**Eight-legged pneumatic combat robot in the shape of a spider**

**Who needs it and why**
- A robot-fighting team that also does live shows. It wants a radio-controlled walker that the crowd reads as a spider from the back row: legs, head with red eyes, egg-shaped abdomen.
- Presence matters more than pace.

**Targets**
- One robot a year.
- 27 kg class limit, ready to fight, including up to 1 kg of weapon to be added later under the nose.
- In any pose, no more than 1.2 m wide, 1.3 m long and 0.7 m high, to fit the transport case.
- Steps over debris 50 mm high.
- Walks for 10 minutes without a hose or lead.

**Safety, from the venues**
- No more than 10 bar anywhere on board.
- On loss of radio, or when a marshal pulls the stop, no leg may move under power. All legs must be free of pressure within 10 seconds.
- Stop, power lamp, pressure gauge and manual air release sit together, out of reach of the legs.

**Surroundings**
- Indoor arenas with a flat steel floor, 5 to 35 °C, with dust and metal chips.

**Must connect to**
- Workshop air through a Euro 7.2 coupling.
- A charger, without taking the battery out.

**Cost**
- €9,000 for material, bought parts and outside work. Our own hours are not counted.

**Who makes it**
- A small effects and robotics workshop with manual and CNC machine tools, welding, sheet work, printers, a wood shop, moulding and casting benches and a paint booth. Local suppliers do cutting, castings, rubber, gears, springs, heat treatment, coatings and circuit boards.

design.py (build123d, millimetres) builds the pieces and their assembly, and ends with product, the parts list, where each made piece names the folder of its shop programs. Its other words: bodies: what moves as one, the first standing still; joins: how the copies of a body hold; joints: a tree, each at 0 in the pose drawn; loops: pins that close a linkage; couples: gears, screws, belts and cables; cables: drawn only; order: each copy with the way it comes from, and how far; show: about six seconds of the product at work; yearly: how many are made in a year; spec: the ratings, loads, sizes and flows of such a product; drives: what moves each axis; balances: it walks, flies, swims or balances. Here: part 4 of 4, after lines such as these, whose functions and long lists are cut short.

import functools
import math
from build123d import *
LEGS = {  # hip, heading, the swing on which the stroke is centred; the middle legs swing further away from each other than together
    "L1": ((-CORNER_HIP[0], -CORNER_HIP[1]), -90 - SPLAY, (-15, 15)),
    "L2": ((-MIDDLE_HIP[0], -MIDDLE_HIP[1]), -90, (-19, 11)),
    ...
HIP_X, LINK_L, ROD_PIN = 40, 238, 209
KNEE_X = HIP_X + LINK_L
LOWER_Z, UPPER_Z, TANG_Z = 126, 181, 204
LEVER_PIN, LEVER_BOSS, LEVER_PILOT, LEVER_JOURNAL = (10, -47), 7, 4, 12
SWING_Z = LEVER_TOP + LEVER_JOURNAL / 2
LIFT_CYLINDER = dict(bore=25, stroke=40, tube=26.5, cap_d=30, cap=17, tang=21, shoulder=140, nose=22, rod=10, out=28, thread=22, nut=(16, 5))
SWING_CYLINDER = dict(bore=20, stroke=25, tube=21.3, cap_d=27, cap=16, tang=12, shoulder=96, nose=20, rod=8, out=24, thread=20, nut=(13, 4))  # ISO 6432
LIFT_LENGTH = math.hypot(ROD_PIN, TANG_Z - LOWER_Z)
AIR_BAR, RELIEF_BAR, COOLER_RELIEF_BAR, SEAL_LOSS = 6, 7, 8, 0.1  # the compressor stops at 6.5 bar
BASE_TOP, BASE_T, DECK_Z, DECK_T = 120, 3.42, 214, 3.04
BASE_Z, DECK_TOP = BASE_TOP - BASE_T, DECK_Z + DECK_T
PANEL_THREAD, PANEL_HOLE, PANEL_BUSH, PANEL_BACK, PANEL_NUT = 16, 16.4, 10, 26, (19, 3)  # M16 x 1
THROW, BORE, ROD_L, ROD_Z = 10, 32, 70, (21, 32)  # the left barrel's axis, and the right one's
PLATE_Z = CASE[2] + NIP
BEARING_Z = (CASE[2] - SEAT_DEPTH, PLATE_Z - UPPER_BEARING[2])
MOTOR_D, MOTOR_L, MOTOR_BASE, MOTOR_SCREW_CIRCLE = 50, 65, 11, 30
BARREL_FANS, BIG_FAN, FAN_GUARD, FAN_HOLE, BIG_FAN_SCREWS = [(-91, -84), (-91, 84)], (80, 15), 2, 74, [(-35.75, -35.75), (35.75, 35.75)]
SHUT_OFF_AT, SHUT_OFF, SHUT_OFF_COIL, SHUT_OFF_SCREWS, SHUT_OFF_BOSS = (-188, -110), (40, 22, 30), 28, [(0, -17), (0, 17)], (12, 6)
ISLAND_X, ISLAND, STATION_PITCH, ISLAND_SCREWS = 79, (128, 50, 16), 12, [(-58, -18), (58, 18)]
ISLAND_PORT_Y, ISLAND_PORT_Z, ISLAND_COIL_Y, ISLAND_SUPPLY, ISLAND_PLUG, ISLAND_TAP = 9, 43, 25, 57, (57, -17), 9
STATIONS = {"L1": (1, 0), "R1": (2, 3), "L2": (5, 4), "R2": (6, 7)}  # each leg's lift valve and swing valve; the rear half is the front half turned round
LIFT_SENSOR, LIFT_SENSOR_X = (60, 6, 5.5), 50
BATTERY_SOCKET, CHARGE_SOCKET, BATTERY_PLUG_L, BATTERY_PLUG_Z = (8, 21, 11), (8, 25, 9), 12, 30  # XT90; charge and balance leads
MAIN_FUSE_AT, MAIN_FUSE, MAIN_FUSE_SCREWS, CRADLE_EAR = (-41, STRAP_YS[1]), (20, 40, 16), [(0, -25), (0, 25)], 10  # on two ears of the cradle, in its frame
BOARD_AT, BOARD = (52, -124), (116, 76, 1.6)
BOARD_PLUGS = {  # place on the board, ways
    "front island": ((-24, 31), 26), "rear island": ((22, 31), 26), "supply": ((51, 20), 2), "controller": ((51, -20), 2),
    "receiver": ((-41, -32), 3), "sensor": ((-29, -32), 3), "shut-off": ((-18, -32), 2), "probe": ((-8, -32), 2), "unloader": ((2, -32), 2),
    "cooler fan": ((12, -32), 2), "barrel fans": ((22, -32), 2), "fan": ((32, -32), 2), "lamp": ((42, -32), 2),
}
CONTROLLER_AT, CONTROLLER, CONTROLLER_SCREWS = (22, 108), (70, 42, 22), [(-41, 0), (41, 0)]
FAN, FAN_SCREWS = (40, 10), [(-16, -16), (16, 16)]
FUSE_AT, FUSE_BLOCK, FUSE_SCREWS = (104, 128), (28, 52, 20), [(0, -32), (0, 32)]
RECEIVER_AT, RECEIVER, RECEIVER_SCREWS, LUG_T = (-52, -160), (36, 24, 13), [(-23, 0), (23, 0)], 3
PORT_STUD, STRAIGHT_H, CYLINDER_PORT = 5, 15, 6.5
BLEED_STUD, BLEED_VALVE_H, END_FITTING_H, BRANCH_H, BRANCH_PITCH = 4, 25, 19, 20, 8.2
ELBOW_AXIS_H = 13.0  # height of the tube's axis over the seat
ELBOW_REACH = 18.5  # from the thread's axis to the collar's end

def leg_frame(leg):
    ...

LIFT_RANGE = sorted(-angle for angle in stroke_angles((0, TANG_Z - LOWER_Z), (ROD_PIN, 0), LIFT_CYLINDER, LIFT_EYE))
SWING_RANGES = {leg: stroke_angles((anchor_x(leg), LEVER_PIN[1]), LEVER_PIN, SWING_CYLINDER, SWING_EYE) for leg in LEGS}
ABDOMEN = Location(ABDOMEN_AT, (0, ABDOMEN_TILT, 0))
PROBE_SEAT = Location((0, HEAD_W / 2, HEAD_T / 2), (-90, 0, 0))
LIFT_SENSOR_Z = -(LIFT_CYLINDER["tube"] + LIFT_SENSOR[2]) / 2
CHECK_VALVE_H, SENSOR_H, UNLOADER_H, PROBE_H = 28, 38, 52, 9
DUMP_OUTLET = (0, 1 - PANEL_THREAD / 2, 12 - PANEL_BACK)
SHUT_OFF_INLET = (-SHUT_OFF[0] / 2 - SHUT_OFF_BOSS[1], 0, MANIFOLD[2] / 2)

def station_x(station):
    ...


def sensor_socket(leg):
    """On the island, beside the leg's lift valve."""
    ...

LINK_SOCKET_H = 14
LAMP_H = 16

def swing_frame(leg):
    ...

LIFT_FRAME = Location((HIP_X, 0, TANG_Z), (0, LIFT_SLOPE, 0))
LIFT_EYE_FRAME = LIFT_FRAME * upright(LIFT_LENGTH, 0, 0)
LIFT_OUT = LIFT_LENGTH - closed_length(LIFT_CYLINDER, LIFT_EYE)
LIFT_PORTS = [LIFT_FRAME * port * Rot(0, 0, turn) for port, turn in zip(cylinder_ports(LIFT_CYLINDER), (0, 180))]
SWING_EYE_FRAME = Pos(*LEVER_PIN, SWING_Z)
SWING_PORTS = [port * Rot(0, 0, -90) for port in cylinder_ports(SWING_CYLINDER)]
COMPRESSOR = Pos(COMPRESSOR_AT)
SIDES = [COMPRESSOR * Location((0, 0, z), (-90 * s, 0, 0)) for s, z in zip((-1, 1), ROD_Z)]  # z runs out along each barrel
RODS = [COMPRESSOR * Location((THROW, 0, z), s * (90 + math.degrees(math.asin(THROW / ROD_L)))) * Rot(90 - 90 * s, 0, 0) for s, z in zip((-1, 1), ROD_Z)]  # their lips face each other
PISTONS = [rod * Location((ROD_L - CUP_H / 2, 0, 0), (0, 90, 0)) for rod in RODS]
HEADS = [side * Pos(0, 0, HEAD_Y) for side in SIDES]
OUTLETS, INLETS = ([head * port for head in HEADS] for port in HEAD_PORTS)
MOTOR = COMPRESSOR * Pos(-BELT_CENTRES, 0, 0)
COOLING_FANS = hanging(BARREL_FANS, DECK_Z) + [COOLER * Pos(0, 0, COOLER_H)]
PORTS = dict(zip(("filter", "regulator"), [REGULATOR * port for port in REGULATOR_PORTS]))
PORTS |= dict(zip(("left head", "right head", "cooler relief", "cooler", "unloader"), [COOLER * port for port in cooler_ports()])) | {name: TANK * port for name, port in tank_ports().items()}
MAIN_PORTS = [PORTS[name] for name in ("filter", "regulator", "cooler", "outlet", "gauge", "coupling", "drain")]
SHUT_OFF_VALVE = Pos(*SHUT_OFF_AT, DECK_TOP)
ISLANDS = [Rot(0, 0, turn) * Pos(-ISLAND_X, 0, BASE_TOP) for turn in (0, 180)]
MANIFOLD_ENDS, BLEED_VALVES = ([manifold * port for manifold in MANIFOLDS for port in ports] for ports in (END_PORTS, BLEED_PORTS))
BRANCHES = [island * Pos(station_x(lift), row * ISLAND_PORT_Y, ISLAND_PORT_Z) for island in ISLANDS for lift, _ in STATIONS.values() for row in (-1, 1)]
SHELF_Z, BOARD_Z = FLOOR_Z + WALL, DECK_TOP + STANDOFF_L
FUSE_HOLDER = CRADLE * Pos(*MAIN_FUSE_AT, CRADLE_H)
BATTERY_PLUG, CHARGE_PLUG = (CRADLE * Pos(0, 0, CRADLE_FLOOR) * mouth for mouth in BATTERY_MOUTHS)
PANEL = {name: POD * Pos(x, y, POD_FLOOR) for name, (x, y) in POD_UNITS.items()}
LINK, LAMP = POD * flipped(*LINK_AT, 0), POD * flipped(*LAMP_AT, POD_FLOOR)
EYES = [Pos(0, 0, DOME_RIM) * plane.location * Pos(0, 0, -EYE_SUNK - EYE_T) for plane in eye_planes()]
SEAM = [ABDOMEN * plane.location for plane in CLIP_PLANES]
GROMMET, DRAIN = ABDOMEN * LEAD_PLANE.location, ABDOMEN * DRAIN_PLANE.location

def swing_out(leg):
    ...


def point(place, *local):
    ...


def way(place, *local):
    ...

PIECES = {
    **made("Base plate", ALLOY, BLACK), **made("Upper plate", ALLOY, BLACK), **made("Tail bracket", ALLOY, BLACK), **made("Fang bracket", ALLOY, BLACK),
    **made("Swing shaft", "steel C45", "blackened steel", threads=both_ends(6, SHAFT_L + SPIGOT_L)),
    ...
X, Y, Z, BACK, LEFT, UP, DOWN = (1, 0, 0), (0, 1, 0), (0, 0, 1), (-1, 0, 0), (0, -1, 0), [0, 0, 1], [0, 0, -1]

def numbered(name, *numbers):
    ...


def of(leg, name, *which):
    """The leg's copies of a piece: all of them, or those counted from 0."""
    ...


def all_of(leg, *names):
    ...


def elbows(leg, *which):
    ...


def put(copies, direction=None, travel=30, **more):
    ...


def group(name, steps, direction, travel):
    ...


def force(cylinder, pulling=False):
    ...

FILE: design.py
BODIES = {
    "chassis": ["Base plate-1"],
    "camshaft": ["Camshaft-1", "Lower inner ring-1", "Upper inner ring-1", "Cam inner ring-1", "Cam inner ring-2", *numbered("Cam shim", 1, 2, 3), "Cam washer-1", "Cam screw-1", "Big pulley-1", "Big set screw-1", "Big set screw-2"],
    **{f"piston {k}": [f"{name}-{k}" for name in ("Connecting rod", "Cam outer ring", "Rod circlip", "Piston", "Piston cup", "Cup retainer", "Piston screw")] for k in (1, 2)},
    "motor bell": ["Motor bell-1", "Small pulley-1", "Small set screw-1", "Small set screw-2"],
}
JOINTS, LOOPS, DRIVES, JOINS = [], [], [], []
for leg in LEGS:
    frame = leg_frame(leg)
    across, lift_way = way(frame, 0, -1, 0), way(frame * LIFT_FRAME, *X)
    BODIES |= {
        f"{leg} hip": all_of(leg, "Near cheek", "Far cheek", "Knuckle", "Dowel", "Swing bush", "Cheek screw", "Swing lever", "Lever screw", "Lever pin", "Hip pin", "Hip spacer", "Tang spacer"),
        f"{leg} lower link": all_of(leg, "Lower near link", "Lower far link", "Hip guard", "Guard screw", "Rod pin") + of(leg, "Link bush", 0, 1) + of(leg, "Knee pin", 0) + of(leg, "Knee sleeve", 0),
        f"{leg} upper link": all_of(leg, "Upper near link", "Upper far link") + of(leg, "Link bush", 2, 3) + of(leg, "Knee pin", 1) + of(leg, "Knee sleeve", 1),
        f"{leg} claw": of(leg, "Claw"),
        f"{leg} lift cylinder": all_of(leg, "Lift cylinder", "Lift fitting", "Lift sensor") + elbows(leg, 0),
        f"{leg} lift rod": all_of(leg, "Lift rod", "Lift nut", "Lift eye", "Eye bush"),
        f"{leg} swing cylinder": of(leg, "Swing cylinder") + elbows(leg, 1, 2),
        f"{leg} swing rod": all_of(leg, "Swing rod", "Swing nut", "Swing eye"),
    }
    for name, kind, on, moves, place, axis, limits in (
        ("swing", "hinge", None, "hip", point(frame, 0, 0, SWING_Z), UP, SWING_RANGES[leg]),
        ("lift", "hinge", "hip", "lower link", point(frame, HIP_X, 0, LOWER_Z), across, LIFT_RANGE),
        ("upper pivot", "hinge", "hip", "upper link", point(frame, HIP_X, 0, UPPER_Z), across, None),
        ("knee", "hinge", "lower link", "claw", point(frame, KNEE_X, 0, LOWER_Z), across, None),
        ("lift tang", "hinge", "hip", "lift cylinder", point(frame * LIFT_FRAME), across, None),
        ("lift stroke", "slide", "lift cylinder", "lift rod", point(frame * LIFT_FRAME), lift_way, (-LIFT_OUT, LIFT_CYLINDER["stroke"] - LIFT_OUT)),
        ("swing tang", "hinge", None, "swing cylinder", point(swing_frame(leg)), UP, None),
        ("swing stroke", "slide", "swing cylinder", "swing rod", point(swing_frame(leg)), way(frame, *X), (-swing_out(leg), SWING_CYLINDER["stroke"] - swing_out(leg))),
    ):
        JOINTS.append({"name": f"{leg} {name}", "type": kind, "on": f"{leg} {on}" if on else "chassis", "moves": f"{leg} {moves}", "at": place, "axis": axis, **({"range": list(limits)} if limits else {})})
    LOOPS += [
        {"between": [f"{leg} upper link", f"{leg} claw"], "at": point(frame, KNEE_X, 0, UPPER_Z), "axis": across},
        {"between": [f"{leg} lift rod", f"{leg} lower link"], "at": point(frame * LIFT_EYE_FRAME), "axis": across},
        {"between": [f"{leg} swing rod", f"{leg} hip"], "at": point(frame * SWING_EYE_FRAME), "axis": UP},
    ]
    # At mid-stroke, where the lift's valve holds the robot as it walks. Rated: the working stroke less the seals' friction; the lift works by pushing, half of the swings by pulling. Peak: the whole piston at the regulator's pressure
    for name, cylinder, arm, speed in (("Lift", LIFT_CYLINDER, ROD_PIN * (TANG_Z - LOWER_Z) / LIFT_LENGTH, 100), ("Swing", SWING_CYLINDER, -LEVER_PIN[1], 60)):
        rated, peak = (round(newtons * arm / 1000, 1) for newtons in (force(cylinder, name == "Swing") * (1 - SEAL_LOSS), force(cylinder)))
        DRIVES.append({"joint": f"{leg} {name.lower()}", "by": all_of(leg, f"{name} cylinder", f"{name} rod"), "rated": rated, "peak": peak, "speed": speed})
    JOINS += [[bush, seat, "press"] for bush, seat in zip(all_of(leg, "Swing bush", "Link bush", "Eye bush"), all_of(leg, "Knuckle", "Lower near link", "Lower far link", "Upper near link", "Upper far link", "Lift eye", "Lift eye"))]
    JOINS += [[dowel, of(leg, "Knuckle")[k // 4], "press"] for k, dowel in enumerate(of(leg, "Dowel"))] + [[*all_of(leg, "Lift sensor", "Lift cylinder"), "glue"]]

JOINTS += [
    {"name": "compressor", "type": "hinge", "on": "chassis", "moves": "camshaft", "at": point(COMPRESSOR, 0, 0, BEARING_Z[0]), "axis": UP},
    *[{"name": f"big end {k}", "type": "hinge", "on": "camshaft", "moves": f"piston {k}", "at": point(rod), "axis": UP} for k, rod in enumerate(RODS, 1)],
    {"name": "motor", "type": "hinge", "on": "chassis", "moves": "motor bell", "at": point(MOTOR, 0, 0, PLATE_Z), "axis": UP},
]
LOOPS += [{"between": ["chassis", f"piston {k}"], "type": "slot", "along": list(Y), "at": point(rod, ROD_L, 0, 0), "axis": UP} for k, rod in enumerate(RODS, 1)]
# 0.032 N m/A through 40:16, at 25 and at 60 A. The pistons ask 1.4 N m in the mean and 4.3 at the most, and start unloaded
DRIVES.append({"joint": "compressor", "by": ["Motor stator-1", "Motor bell-1"], "rated": 1.9, "peak": 4.8, "speed": 14400})
POSTS, CLIPS = ["Nose post-1", "Left post-1", "Right post-1"], numbered("End clip", 1, 2) + numbered("Side clip", 1, 2)

# Threads are not listed here: pins (3 N m), set screws and every screw into metal go in with medium thread lock, G1/8 studs and the plates under the heads with sealant
JOINS += [
    *[[eye, "Head dome-1", "glue"] for eye in numbered("Eye", *range(1, 9))],
    *[[post, "Head dome-1", "glue"] for post in POSTS],
    *[[clip, "Abdomen top-1", "glue"] for clip in CLIPS],
    ["Service pod-1", "Abdomen belly-1", "glue"],
    *[[insert, boss, "press"] for insert, boss in zip(numbered("Post insert", 1, 2, 3) + numbered("Clip insert", 1, 2, 3, 4), POSTS + CLIPS)],  # knurled, and melted in with an iron
    *[[insert, boss, "press"] for name, boss in (("Link insert", "Service pod-1"), ("Cradle insert", "Battery cradle-1")) for insert in numbered(name, 1, 2)],
    *[[inner, "Camshaft-1", "press"] for inner in ["Lower inner ring-1", "Upper inner ring-1"] + numbered("Cam inner ring", 1, 2)],
    *[[outer, "Crankcase-1", "press"] for outer in ("Lower outer ring-1", "Upper outer ring-1")],  # these and the rods' rings go in with retaining compound for 180 C, which holds when the warm aluminium lets go
    *[[f"Cam outer ring-{k}", f"Connecting rod-{k}", "press"] for k in (1, 2)],
    *[[f"Rod circlip-{k}", f"Connecting rod-{k}", "snap"] for k in (1, 2)],
    *[[strap, held, how] for strap in numbered("Battery strap", 1, 2) for held, how in (("Battery cradle-1", "linked"), ("Battery-1", "tie"))],
    ["Power link-1", "Link socket-1", "press"], ["Battery plug-1", "Battery-1", "press"], ["Charge plug-1", "Battery-1", "press"],  # held by their sprung contacts, and pulled by hand
    ["Blanking plug-1", "Manifold fitting-1", "press"], *[[f"Lift branch-{k + 1}", f"Valve island-{k // 8 + 1}", "press"] for k in range(len(BRANCHES))],  # held by the port's collet
    ["Power lamp-1", "Service pod-1", "snap"],
]


def leg_steps(leg):
    """A leg is stacked up on its near cheek, in a nest that bears the links; the six pins stand up and pilot each piece. They stand back by their threads' length until the far side is on, and are then screwed home. The cheek screws get their torque last, with a swing shaft through both bushes."""
    frame = leg_frame(leg)
    near, far, along, port = way(frame, 0, -1, 0), way(frame, *Y), way(frame * LIFT_FRAME, *X), way(frame * LIFT_PORTS[0], *Z)

    def bushed(seat, bush, direction, *more):
        return group(seat, [put(seat), put(bush, direction, 15), *more], far, 90)

    def dowels(k):
        return put(of(leg, "Dowel", 4 * k, 4 * k + 1), near, 12), put(of(leg, "Dowel", 4 * k + 2, 4 * k + 3), far, 12)

    cylinder = [put(all_of(leg, "Lift cylinder", "Lift rod")), put(all_of(leg, "Lift fitting", "Lift sensor"), port, 10), put(elbows(leg, 0), port, 10), put(of(leg, "Lift nut"), along), put(of(leg, "Lift eye"), along),
                put(of(leg, "Eye bush", 0), near, 12), put(of(leg, "Eye bush", 1), far, 12)]
    knuckles, swing_bushes, link_bushes = of(leg, "Knuckle"), of(leg, "Swing bush"), of(leg, "Link bush")
    return [
        put(of(leg, "Near cheek")), *bushed(knuckles[0], swing_bushes[0], DOWN, *dowels(0)), *bushed(knuckles[1], swing_bushes[1], UP, *dowels(1)), put(of(leg, "Cheek screw", 0, 1), near, 20), put(of(leg, "Hip pin"), near, 80),
        *bushed(*of(leg, "Lower near link"), link_bushes[0], near, put(of(leg, "Knee pin", 0) + of(leg, "Rod pin"), near, 60)), *bushed(*of(leg, "Upper near link"), link_bushes[2], near, put(of(leg, "Knee pin", 1), near, 60)),
        put(all_of(leg, "Hip spacer", "Knee sleeve") + of(leg, "Tang spacer", 0), far, 70), put(of(leg, "Claw"), far, 55), *group(f"{leg} lift cylinder", cylinder, far, 70), put(of(leg, "Tang spacer", 1), far),
        *bushed(*of(leg, "Lower far link"), link_bushes[1], far), *bushed(*of(leg, "Upper far link"), link_bushes[3], far), put(of(leg, "Far cheek"), far), put(of(leg, "Cheek screw", 2, 3), far, 20),
        put(of(leg, "Swing lever"), near), put(of(leg, "Lever screw"), near), put(of(leg, "Hip guard"), DOWN, 50), put(of(leg, "Guard screw"), DOWN, 15),
    ]


def swing_steps(leg):
    frame = leg_frame(leg)
    return [put(all_of(leg, "Swing cylinder", "Swing rod")), *[put(elbows(leg, k), way(frame, *Y), 10) for k in (1, 2)], put(of(leg, "Swing nut"), way(frame, *X)), put(of(leg, "Swing eye"), way(frame, *X))]


def piston_steps(k):
    along, mouth = way(PISTONS[k - 1], *Z), way(RODS[k - 1], *Z)
    big_end = [put(f"Connecting rod-{k}"), put([f"Cam outer ring-{k}", f"Cam inner ring-{k}"], mouth, 15), put(f"Rod circlip-{k}", mouth, 10)]
    return group(f"piston {k}", big_end + [put(f"{name}-{k}", along) for name in ("Piston", "Piston cup", "Cup retainer", "Piston screw")], DOWN, 60)


def screwed_in(copy, port):
    return put(copy, way(port, *Z), 10)


def manifold_steps(k):
    ends = [screwed_in(f"Manifold fitting-{n + 1}", MANIFOLD_ENDS[n]) for n in (2 * k - 2, 2 * k - 1)]
    return group(f"manifold {k}", [put(f"Manifold-{k}"), put(numbered("Bleed valve", *range(8 * k - 7, 8 * k + 1)), UP, 10), *ends] + [put("Blanking plug-1", BACK, 15)] * (k == 1), UP, 100)


def side_steps(k):
    out = way(SIDES[k - 1], *Z)
    head = [put(f"Cylinder head-{k}"), screwed_in(f"Hot fitting-{k}", OUTLETS[k - 1]), screwed_in(f"Intake filter-{k}", INLETS[k - 1])] + [put("Head probe-1", UP, 10)] * (k == 1)
    stack = [f"Head spacer-{k}", f"Head ring-{k}", f"Reed plate-{2 * k - 1}", f"Valve plate-{k}", f"Reed plate-{2 * k}", f"Head gasket-{k}"]
    return [put(f"Barrel-{k}", out, 55), *[put(layer, out) for layer in stack], *group(f"head {k}", head, out, 30), put(numbered("Tie screw", *range(4 * k - 3, 4 * k + 1)), out, 80)]


COMPRESSOR_STEPS = [  # the crankcase is warmed to 120 C, so that the outer rings slide in; the camshaft stands on an anvil while its bearings are pressed on, each by its inner ring
    put("Crankcase-1"), put("Camshaft-1", DOWN, 115), put(["Lower outer ring-1", "Lower inner ring-1"], UP, 70), put("Bearing spacer-1", UP, 60), put(["Upper outer ring-1", "Upper inner ring-1"], UP, 50),
    put("Motor plate-1", UP, 40), put(numbered("Case screw", 1, 2, 3, 4), UP),
    *piston_steps(2), *[put(shim, DOWN) for shim in numbered("Cam shim", 1, 2, 3)], *piston_steps(1), put("Cam washer-1", DOWN), put("Cam screw-1", DOWN), *side_steps(1), *side_steps(2),
    put(["Motor stator-1", "Motor bell-1"], DOWN, 40), put(numbered("Motor washer", 1, 2, 3, 4), UP), put(numbered("Motor screw", 1, 2, 3, 4), UP), put("Foot plate-1", DOWN), put(numbered("Foot screw", 1, 2, 3, 4), DOWN),
    put(["Big pulley-1", "Small pulley-1"], UP, 35), put("Belt-1", in_place="wound"),  # the endless belt is looped round both pulleys, and they go onto their shafts together
    put(["Big set screw-1", "Small set screw-1"], Y, 15), put(["Big set screw-2", "Small set screw-2"], X, 15), put("Belt guard-1", UP, 35), put(numbered("Belt guard screw", 1, 2), UP),
]
REGULATOR_STEPS = [put("Regulator-1"), screwed_in("Main fitting-1", PORTS["filter"]), screwed_in("Main fitting-2", PORTS["regulator"]), put("Regulator bracket-1", UP, 100), put("Regulator nut-1", UP, 45)]
COOLER_STEPS = [
    put("Aftercooler-1"), put(numbered("Hot fitting", 3, 4), UP, 10), put("Cooler relief valve-1", UP, 10), screwed_in("Main fitting-3", PORTS["cooler"]), screwed_in("Unloader-1", PORTS["unloader"]),
    put("Cooling fan-3", UP), put(numbered("Cooling fan screw", 5, 6), UP),
]
TANK_STEPS = [
    put("Reservoir-1"), *[screwed_in(f"{name}-1", PORTS[port]) for name, port in (("Check valve", "inlet"), ("Relief valve", "relief"), ("Pressure sensor", "sensor"))],
    *[screwed_in(f"Main fitting-{k}", port) for k, port in enumerate(MAIN_PORTS[3:], 4)],
]
CRADLE_STEPS = [put("Battery cradle-1"), put(numbered("Cradle insert", 1, 2), UP, 10), put("Main fuse-1", UP), put(numbered("Fuse screw", 1, 2), UP)]
POD_STEPS = [
    put("Service pod-1"), put(numbered("Link insert", 1, 2), BACK, 10), put(["Tank gauge-1", "Workshop coupling-1", "Charge socket-1", "Dump valve-1", "Power lamp-1"], X, 60), put(numbered("Panel nut", 1, 2, 3, 4), BACK),
    put("Link socket-1", BACK), put(numbered("Small screw", 13, 14), BACK),
]
DECK_STEPS = [
    put("Upper plate-1"), put("Cable trim-1", UP, 10), put("Tail bracket-1", UP), put(numbered("Bracket screw", 1, 2, 3, 4), DOWN),
    put(numbered("Rubber buffer", 1, 2, 3, 4) + numbered("Standoff", 1, 2, 3, 4), UP), put(numbered("Buffer nut", 1, 2, 3, 4), DOWN),
    put(["Control board-1", "Receiver-1", "Shut-off valve-1", "Motor controller-1", "Fuse block-1"], UP), put(numbered("Small screw", *range(1, 13)), UP), put("Fan-1", UP), put(numbered("Fan screw", 1, 2), UP),
    *group("regulator", REGULATOR_STEPS, UP, 70), put(numbered("Regulator screw", 1, 2), UP), *group("aftercooler", COOLER_STEPS, UP, 30), put(numbered("Cooler screw", 1, 2), DOWN),
    put(numbered("Cooling fan", 1, 2), DOWN), put(numbered("Cooling fan screw", 1, 2, 3, 4), DOWN),
]
DOME_STEPS = [
    put("Head dome-1"), *[put(f"Eye-{k}", way(place, *Z), 10) for k, place in enumerate(EYES, 1)],
    put(POSTS, DOWN, 80), put(numbered("Post insert", 1, 2, 3), DOWN, 12),
]
TOP_STEPS = [put("Abdomen top-1")]
for k, clip in enumerate(CLIPS):
    TOP_STEPS += group(clip, [put(clip), put(f"Clip insert-{k + 1}", way(SEAM[k], *Z), 12)], way(SEAM[k], 0, 0, -1), 30)
ORDER = [
    put("Base plate-1"), put(numbered("Swing shaft", *range(1, 9)) + numbered("Anchor post", *range(1, 9)), UP), put(numbered("Chassis screw", *range(1, 17)), DOWN),
    *manifold_steps(1), *manifold_steps(2), put(["Fang bracket-1", "Valve island-1", "Valve island-2"], UP, 50),
    put(numbered("Fang screw", 1, 2) + numbered("Manifold screw", 1, 2, 3, 4) + numbered("Island screw", 1, 2, 3, 4), DOWN), put(numbered("Lift branch", *range(1, len(BRANCHES) + 1)), UP, 15),
    *[step for leg in LEGS for step in group(f"leg {leg}", leg_steps(leg), UP, 120)],
    *[step for leg in LEGS for step in group(f"{leg} swing cylinder", swing_steps(leg), UP, 100)],
    put(numbered("Lever pin", *range(1, 9)) + numbered("Anchor spacer", *range(1, 9)), UP, 70),
    *group("deck", DECK_STEPS, UP, 80), put(numbered("Chassis screw", *range(17, 25)) + numbered("Anchor screw", *range(1, 9)), UP),
    *group("compressor", COMPRESSOR_STEPS, UP, 60), put(numbered("Buffer washer", 1, 2, 3, 4), UP), put(numbered("Buffer screw", 1, 2, 3, 4), UP),
    *group("belly", [put("Abdomen belly-1"), put("Grommet-1", way(GROMMET, *Z), 10), put("Drain grommet-1", way(DRAIN, *Z), 10), *group("service pod", POD_STEPS, way(ABDOMEN, -0.6, 0, 0.8), 120)], UP, 250),
    *group("reservoir", TANK_STEPS, UP, 200), *group("cradle", CRADLE_STEPS, UP, 200), put(numbered("Reservoir screw", 1, 2, 3, 4) + numbered("Battery screw", 1, 2, 3, 4), UP),
    put("Battery-1", UP, 200), put(numbered("Battery strap", 1, 2), in_place="threaded"), put("Battery plug-1", BACK, 10), put("Charge plug-1", Y, 10),
    *group("abdomen top", TOP_STEPS, way(ABDOMEN, *Z), 100), *[put(f"Seam screw-{k}", way(place, *Z), 15) for k, place in enumerate(SEAM, 1)],
    *group("dome", DOME_STEPS, (-0.8, 0, 0.6), 280), put(numbered("Dome screw", 1, 2, 3), DOWN, 15),  # it slides down under the abdomen's brow, and comes off the same way
    put("Power link-1", X, 60),
]

# Air: heads (reed valves) -> braided PTFE hoses -> aftercooler (unloader, relief at 8 bar) -> check valve -> reservoir (relief at 7 bar and sensor in its own ports; gauge, workshop coupling, drain through the dump valve)
#   -> filter regulator, 6 bar -> shut-off valve -> front island -> rear island -> rear manifold -> front manifold; each of the 16 valves feeds both ports of one cylinder through two 4 mm tubes.
#   The compressor sweeps 77 l/min and gives about 48; the gait takes 2.9 l in 4.35 s, 40 l/min. The air leaves the heads at 170 C or so, and the aftercooler at 45.
# Rail 22.2 V, 60 A peak: battery -> its plug -> 60 mm of lead -> 40 A main fuse on the cradle -> removable link in the tail (the stop) -> fuse block's bar -> motor controller (60 A) on 6 mm2 -> motor (18 A, 60 A peak) on 4 mm2.
#   The charge socket reaches the pack's own fused port, so the pack is charged and balanced in place with the link out.
# Rail 22.2 V, 2 A: the block's 3 A fuse -> board J1 and its 2 A fuse -> islands (J2, J3: 32 coils of 25 mA on U2 to U5), shut-off valve (J9, 170 mA, Q1), unloader (J10, 125 mA, Q2),
#   barrel fans (J11, 170 mA), cooler fan (J12, 85 mA), the controller's fan (J7, 50 mA), lamp (J8, 15 mA).
# Rail 5 V, 1 A: converter U1 on the board -> controller module A1, receiver (J5, serial), pressure sensor (J6), head probe (J13; over 110 C the compressor rests),
#   the 8 lift sensors (through the islands, J2 and J3, to U6); J4 carries the throttle pulse to the motor controller.
#   Two-way plugs are JST XH where they carry the battery and JST PH where they carry a signal (J4, J13), so neither fits the other's socket.
# The stop: with the link out, or without a radio signal, the motor stops, the shut-off valve closes and vents the islands, and all 16 valves centre, so no cylinder strokes.
#   The hips go limp. With the supply gone the bleed valves open, and both sides of every lift cylinder empty through the shut-off valve's exhaust throttle: the body settles 62 lower in about 3 s.
#   What air is left stays in the reservoir and the regulator, shown by the gauge, until the dump valve is opened.
# Tubes and cables are tied to the posts and to each other every 80 mm or so; the ties are left out
def cable(d, finish, *stops):
    """Stops are (point, direction or None), on the chassis unless a body follows; without a direction the cable heads from the stop before to the next."""
    points = [Vector(stop[0]) for stop in stops]
    heads = [Vector(stop[1]) if stop[1] else (points[k + 1] - points[k]).normalized() + (points[k] - points[k - 1]).normalized() for k, stop in enumerate(stops)]
    return {"d": d, "finish": finish, "through": [[stop[2] if len(stop) > 2 else "chassis", [round(v, 2) for v in p], [round(v, 3) for v in h.normalized()]] for stop, p, h in zip(stops, points, heads)]}


def cores(colours, *stops, apart=(2.5, 0, 0)):
    """Wires of 0.5 mm2 that run side by side."""
    return [cable(1.6, colour, *[(Vector(place) + Vector(apart) * (k - (len(colours) - 1) / 2), heading) for place, heading in stops]) for k, colour in enumerate(colours)]


def stop(place, local, direction=None, *body):
    return (point(place, *local), direction and way(place, *direction), *body)


def via(*points):
    return [(p, None) for p in points]


def into_port(place, coming_from, radius):
    """The last bend of a tube, down into a port that looks up."""
    mouth = place.position
    heading = Vector(mouth.X - coming_from[0], mouth.Y - coming_from[1], 0).normalized()
    return [(tuple(mouth - heading * radius + Vector(0, 0, radius + 2)), tuple(heading)), (tuple(mouth), DOWN)]


TUBE_WAYS = {  # lift, lift, swing, swing: the radius of the last bend, and a point in the island's frame that clears the posts, fans and other tubes
    "L1": [(14, (-89, -48, 64)), (18, (-94, -36, 80)), (14, (-101, -21, 63)), (24, (-90, -13, 68))],
    "R1": [(26, (-101, 24, 75)), (15, (-77, 59, 85)), (41, (-69, 31, 69)), (37, (-70, 16, 74))],
    "L2": [(18, (9, -56, 68)), (19, (7, -38, 75)), (18, (-15, -40, 60)), (25, (-13, -65, 67))],
    "R2": [(14, (-3, 47, 53)), (14, (16, 60, 68)), (14, (31, 36, 63)), (30, (23, 71, 69))],
}
LEAD_WAYS = {"L1": (-88, -37, 66), "R1": (-88, 48, 66)}


def leg_tubes(leg):
    """The lift tubes and the sensor's lead pass either side of the swing shaft, where the hip's turning hardly moves them."""
    frame, hip, lift, swing = leg_frame(leg), f"{leg} hip", f"{leg} lift cylinder", f"{leg} swing cylinder"
    island = ISLANDS[leg[1] in "34"]
    twin = {"L3": "R2", "L4": "R1", "R3": "L2", "R4": "L1"}.get(leg, leg)
    lift_station, swing_station = STATIONS[twin]
    starts = [
        (lift_station, -1, [stop(frame * LIFT_PORTS[0], (0, 0, STRAIGHT_H), Z, lift), stop(frame, (43, -1, 157), (-1, -0.2, -0.1), lift), stop(frame, (2, -11, 156), BACK, hip), stop(frame, (-55, -4, 180))]),
        (lift_station, 1, [stop(frame * LIFT_PORTS[1], (ELBOW_REACH, 0, ELBOW_AXIS_H), X, lift), stop(frame * LIFT_FRAME, (75, 8, -23), (-1, 0.15, 0), lift), stop(frame, (48, 12, 160), BACK, lift), stop(frame, (2, 11, 160), BACK, hip), stop(frame, (-55, 6, 182))]),
        *[(swing_station, row, [stop(swing_frame(leg) * port, (ELBOW_REACH, 0, ELBOW_AXIS_H), X, swing)]) for row, port in zip((-1, 1), SWING_PORTS)],
    ]
    tubes = []
    for k, (station, row, stops) in enumerate(starts):
        port = island * Pos(station_x(station), row * ISLAND_PORT_Y, ISLAND_PORT_Z) * Pos(0, BRANCH_PITCH / 2 * (k < 2), BRANCH_H * (k < 2))
        radius, gate = TUBE_WAYS[twin][k]
        onward = [stop(island, gate)] if gate else []
        if k >= 2:  # out of a swing elbow, which looks up
            start = Vector(stops[0][0])
            heading = Vector(onward[0][0] if onward else port.position) - start
            heading = Vector(heading.X, heading.Y, 0).normalized()
            stops = stops + [(tuple(start + heading * 15 + Vector(0, 0, 17)), tuple(heading + Vector(0, 0, 0.1)), swing)]
        stops = stops + onward
        tubes.append(cable(4, "black rubber", *stops, *into_port(port, stops[-1][0], radius)))
    lead = [stop(frame * LIFT_FRAME, (LIFT_SENSOR_X, 0, LIFT_SENSOR_Z), (-1, -0.6, -0.2), lift), stop(frame * LIFT_FRAME, (30, -11.5, -21), (-1, 0, -0.6), lift), stop(frame, (2, -11, 163), BACK, hip), stop(frame, (-55, -9, 184))]
    lead += [stop(island, LEAD_WAYS[twin])] if twin in LEAD_WAYS else []
    return tubes + [cable(2.5, DARK, *lead, *into_port(island * Pos(*sensor_socket(twin), ISLAND_PORT_Z), lead[-1][0], 14))]


def bleed_tube(branch, valve):
    """From a branch's free mouth, over the island's coils, down into a bleed valve."""
    mouth, end = branch * Pos(0, -BRANCH_PITCH / 2, BRANCH_H), valve * Pos(0, 0, BLEED_VALVE_H)
    across = end.position - mouth.position
    heading = Vector(across.X, across.Y).normalized()
    radius = min(math.hypot(across.X, across.Y) / 2, 22)
    return cable(4, DARK, out_of(mouth, 0), (mouth.position + Vector(across.X / 2, across.Y / 2, radius), tuple(heading)), (end.position + Vector(0, 0, -across.Z), DOWN), (end.position, DOWN))


def plug(name):
    """Where a cable enters its plug on the board."""
    (x, y), _ = BOARD_PLUGS[name]
    return ((BOARD_AT[0] + x, BOARD_AT[1] + y, BOARD_Z + BOARD[2] + 5), UP)


def on_deck(centre, x, y, z, direction):
    return ((centre[0] + x, centre[1] + y, DECK_TOP + z), direction)


def through_grommet(y, z, sense=1):
    """Out of the abdomen (1) or into it (-1), so far beside and above the hole's middle."""
    out = Vector(way(GROMMET, *Z))
    return [(tuple(GROMMET.position + out * depth + Vector(out.Z * z, y, -out.X * z)), tuple(out * sense)) for depth in (-8, 6)[::sense]]


def main_port(name, high=STRAIGHT_H):
    """Into the fitting on a port."""
    return stop(PORTS[name], (0, 0, high), (0, 0, -1))


def out_of(port, high=STRAIGHT_H):
    return stop(port, (0, 0, high), Z)


def behind(name):
    """Into the back of a unit in the pod."""
    return stop(PANEL[name], (0, 0, -PANEL_BACK), Z)


AIR, HOT_AIR, RED, DARK, SIGNAL = "blue plastic", "steel", "red rubber", "black rubber", "grey plastic"
SUPPLY_PORTS = [[island * Pos(s * ISLAND_SUPPLY, 0, ISLAND_PORT_Z) for s in (-1, 1)] for island in ISLANDS]
FAN_Z = DECK_Z - BIG_FAN[1] / 2
CABLES = [
    *[tube for leg in LEGS for tube in leg_tubes(leg)],
    *map(bleed_tube, BRANCHES, BLEED_VALVES),
    cable(6, HOT_AIR, out_of(OUTLETS[0]), ((-143, -76, 268), (-0.35, 1, 0.6)), ((-172, -44, 287), (-1, 0.35, 0)), main_port("left head")),
    cable(6, HOT_AIR, out_of(OUTLETS[1]), ((-156, 86, 275), (-1, -0.6, 0.4)), ((-186, 48, 285), (-0.45, -1, 0)), main_port("right head")),
    cable(6, AIR, out_of(PORTS["cooler"]), ((-135, 14, 223), X), ((20, 14, 223), X), ((52, 9, 233), (1, -0.2, 0.7)), *through_grommet(3.6, 5.5, -1), *via((150, 22, 322)), ((215, 43, 353), (1, 0.15, 0)), main_port("inlet", CHECK_VALVE_H)),
    cable(6, AIR, out_of(PORTS["outlet"]), ((225, -44, 344), (-1, 0.1, 0)), *via((152, -22, 320)), *through_grommet(-3.6, 5.5), ((52, -9, 233), (-1, -0.2, -0.7)), ((20, -14, 223), BACK), ((-146, -14, 223), BACK), ((-168, -36, 226), (-0.1, -1, 0.3)), ((-170, -62, 244), (-0.1, -1, 0.6)), main_port("filter")),
    cable(6, AIR, out_of(PORTS["regulator"]), ((-269, -96, 242.4), (0, -1, -0.9)), ((-250, SHUT_OFF_AT[1], 229.7), X), stop(SHUT_OFF_VALVE, SHUT_OFF_INLET, X)),
    cable(6, AIR, stop(SHUT_OFF_VALVE, (0, 0, -SHUT_OFF_BOSS[1]), DOWN), ((-183, -92, 193), (0.3, 1, 0)), *via((-166, -52, 203)), *into_port(SUPPLY_PORTS[0][0], (-166, -52), 32)),
    cable(6, AIR, stop(SUPPLY_PORTS[0][1], (0, 0, 0), Z), *into_port(SUPPLY_PORTS[1][1], (-ISLAND_X, 0), ISLAND_X - ISLAND_SUPPLY)),
    cable(6, AIR, stop(SUPPLY_PORTS[1][0], (0, 0, 0), Z), ((147, 20, 186), (0.55, 1, 0)), ((158, 40, 163), DOWN), ((158, 40, 146), DOWN), stop(MANIFOLD_ENDS[2], (0, 0, END_FITTING_H), DOWN)),
    cable(6, AIR, out_of(MANIFOLD_ENDS[3], END_FITTING_H), ((-11, 20, 127), LEFT), ((0, 0, 127), (1, -0.6, 0)), ((11, -20, 127), LEFT), stop(MANIFOLD_ENDS[1], (0, 0, END_FITTING_H), DOWN)),
    *[cable(6, AIR, out_of(PORTS[port]), behind(unit)) for port, unit in (("gauge", "gauge"), ("coupling", "coupling"), ("drain", "dump"))],
    cable(6, AIR, stop(PANEL["dump"], DUMP_OUTLET, LEFT), *via((590, 34, 225)), stop(DRAIN, (0, 0, -14), Z), stop(DRAIN, (0, 0, 0), Z)),  # it ends in the grommet that grips it
    cable(5, RED, stop(BATTERY_PLUG, (-BATTERY_PLUG_L, 5.5, 0), BACK), ((137, 23, 258), Y), stop(FUSE_HOLDER, (-MAIN_FUSE[0] / 2, -4, 8), X)),
    cable(5, RED, stop(FUSE_HOLDER, (-MAIN_FUSE[0] / 2, 12, 8), BACK), ((135, 55, 275), UP), ((158, 46, 297), (1, -0.3, 0.3)), ((306, 12, 340), X), stop(LINK, (5, 0, LINK_SOCKET_H), DOWN)),
    cable(5, RED, stop(LINK, (-5, 0, LINK_SOCKET_H), Z), ((306, 4, 340), BACK), *via((160, 5, 308)), *through_grommet(5.5, -2.5), *via((70, 34, 238), (74, 90, 232)), ((72, 130, 229), Y), on_deck(FUSE_AT, -FUSE_BLOCK[0] / 2, 18, 12, X)),
    cable(5, DARK, stop(BATTERY_PLUG, (-BATTERY_PLUG_L, -5.5, 0), BACK), ((124, -6, 277), (-1, 0, 0.1)), *through_grommet(-5.5, -2.5), ((74, 6, 230), (0, 1, -0.6)), *via((90, 52, 228)), on_deck(FUSE_AT, -8, -FUSE_BLOCK[1] / 2, 12, Y)),
    cable(6, DARK, stop(CHARGE_PLUG, (-BATTERY_PLUG_L, 0, 0), BACK), ((240, 128, 266), X), ((380, 126, 285), (1, -0.1, 0.15)), behind("charge")),
    *[cable(5, colour, on_deck(FUSE_AT, -FUSE_BLOCK[0] / 2, y, 6, BACK), on_deck(CONTROLLER_AT, CONTROLLER[0] / 2, y + 20, 6, BACK)) for colour, y in ((RED, -6), (DARK, -14))],
    *[cable(4, colour, on_deck(CONTROLLER_AT, -CONTROLLER[0] / 2, 7 + 5 * k, 10, BACK), ((-60, 132 + 5 * k, 232), (-1, 0.1, 0.25)), *via((-118 - 5 * k, 122 + 2 * k, 274)), ((-132 - 8 * k, 62, 301), (-0.15, -1, 0.1)),
            stop(MOTOR * Rot(0, 0, 70 + 20 * k), (MOTOR_D / 2, 0, PLATE_Z - 8), BACK)) for k, colour in enumerate((RED, "yellow rubber", DARK))],
    *cores((RED, DARK), on_deck(FUSE_AT, 8, -FUSE_BLOCK[1] / 2, 12, LEFT), *via((110, 40, 225), (108, -40, 230)), *into_port(Pos(plug("supply")[0]), (108, -40), 14)),
    cable(7, SIGNAL, plug("front island"), ((32, -70, 256), (0.2, 1, 0)), ((41, -24, 214), (-0.1, 0.2, -1)), ((18, -20, 192), (-1, 0.1, 0)), *into_port(ISLANDS[0] * Pos(*ISLAND_PLUG, ISLAND_PORT_Z), (18, -20), 24)),
    cable(7, SIGNAL, plug("rear island"), ((70, -70, 256), (-0.2, 1, 0)), ((58, -23, 216), (-0.25, 0.5, -1)), *into_port(ISLANDS[1] * Pos(*ISLAND_PLUG, ISLAND_PORT_Z), (58, -23), 24)),
    cable(3, SIGNAL, plug("controller"), ((94, -132, 246), (-0.8, 1, 0.3)), *via((50, -70, 268), (20, 0, 256), (20, 56, 230)), on_deck(CONTROLLER_AT, 0, -CONTROLLER[1] / 2, 8, Y)),
    *cores((DARK, SIGNAL, RED), plug("receiver"), ((2, -155, 243), BACK), *via((-16, -152, 230)), on_deck(RECEIVER_AT, RECEIVER[0] / 2, 8, 8, BACK), apart=(1.2, 1.2, 0)),
    cable(3, SIGNAL, plug("sensor"), ((26, -146, 246), (0.3, 1, 0.5)), *via((60, -90, 240), (73, -44, 234)), ((71, -12, 247), (0.1, 1, 0.4)), *through_grommet(0, -1, -1),
          *via((160, -10, 314), (232, -30, 378)), *into_port(PORTS["sensor"] * Pos(0, 0, SENSOR_H), (232, -30), 16)),
    cable(3, DARK, plug("shut-off"), ((22, -160, 250), (-1, -0.2, 0.5)), *via((-60, -150, 264), (-140, -134, 264)), stop(SHUT_OFF_VALVE, (SHUT_OFF[1] / 2 - 0.5, 0, SHUT_OFF[2] + SHUT_OFF_COIL / 2), BACK)),
    cable(2, SIGNAL, plug("probe"), ((34, -146, 254), (-1, 0.7, 0.8)), *via((-30, -116, 294)), *into_port(HEADS[0] * PROBE_SEAT * Pos(0, 0, PROBE_H), (-30, -116), 10)),
    cable(3, DARK, plug("unloader"), ((42, -152, 258), (-1, 0.2, 0.6)), *via((-60, -144, 279), (-160, -118, 297), (-216, -50, 300), (-220, 50, 284)), ((-206, 98, 250), (0.3, 0.3, -1)), main_port("unloader", UNLOADER_H)),
    cable(3, DARK, plug("cooler fan"), ((52, -156, 262), (-1, 0, 0.5)), *via((-60, -148, 274), (-170, -128, 286), (-250, -92, 274)), stop(COOLING_FANS[2], (-14, -BIG_FAN[0] / 2, BIG_FAN[1] / 2), Y)),
    cable(3, DARK, plug("barrel fans"), ((68, -142, 254), (-0.4, 1, 0.5)), *via((48, -76, 256)), ((50, -26, 218), (0, 0.1, -1)), ((30, -34, 205), (-1, -0.5, 0)), stop(COOLING_FANS[0], (BIG_FAN[0] / 2, -14, BIG_FAN[1] / 2), BACK)),
    cable(3, DARK, stop(COOLING_FANS[0], (BIG_FAN[0] / 2, -20, BIG_FAN[1] / 2), X), ((-16, -30, FAN_Z), Y), ((-16, 50, FAN_Z), Y), stop(COOLING_FANS[1], (BIG_FAN[0] / 2, 0, BIG_FAN[1] / 2), BACK)),
    *cores((RED, DARK), plug("fan"), ((78, -144, 254), (-0.5, 1, 0.5)), *via((36, -66, 272), (14, 40, 260)), on_deck(CONTROLLER_AT, 0, -FAN[0] / 2, CONTROLLER[2] + 5, Y)),
    cable(3, DARK, plug("lamp"), ((93, -142, 250), (-0.1, 1, 0.3)), *via((88, -60, 240)), ((80, -14, 238), (0, 1, 0.3)), *through_grommet(0, -7, -1),
          *via((162, -4, 304)), ((306, -4, 339), X), stop(LAMP, (0, 0, LAMP_H), DOWN)),
]

# The gait: all feet push back together, then step forward by opposite pairs. A lift's valve closes when its sensor finds the links level, and the next pair waits for that.
# The trapped air is a spring: a leg gives some 10 mm as it takes more load, and short pulses bring it back to level if it strays further, at rest too.
PAIRS = (("L1", "R4"), ("L4", "R1"), ("L2", "R3"), ("L3", "R2"))


def lifted(legs, angle):
    return {f"{leg} lift": angle for leg in legs}


def swung(legs, ahead):
    return {f"{leg} swing": SWING_RANGES[leg][(leg[0] == "R") == ahead] for leg in legs}


STEPS = [(swung(LEGS, False), 0.5), *[step for pair in PAIRS for step in ((lifted(pair, LIFT_RANGE[1]), 0.2), (swung(pair, True), 0.55), (lifted(pair, 0), 0.2))], (swung(LEGS, False), 0.55)]

product = {
    "name": "Pneumatic spider robot",
    "yearly": 1,
    "pieces": PIECES,
    "bodies": BODIES,
    "joins": JOINS,
    "joints": JOINTS,
    "loops": LOOPS,
    "couples": [{"follows": "motor", "drive": "compressor", "between": ["Small pulley-1", "Big pulley-1"], "belt": "Belt-1"}],
    "drives": DRIVES,
    "balances": True,
    "cables": CABLES,
    "order": ORDER,
    "show": [{"move": {**move, "compressor": 180 * k}, "seconds": seconds} for k, (move, seconds) in enumerate(STEPS, 1)],
    "spec": {
        "grams": 27000,
        "volts": 22.2,
        "watts": 450,
        "loads": [{"in": "Manifold-1", "bar": RELIEF_BAR}, {"in": "Barrel-1", "bar": COOLER_RELIEF_BAR}],
        "flows": [{"of": "air", "bar": RELIEF_BAR, "in": point(PORTS["filter"], 0, 0, STRAIGHT_H - 2), "out": point(PORTS["regulator"], 0, 0, STRAIGHT_H - 2), "bore": 4}],
    },
}
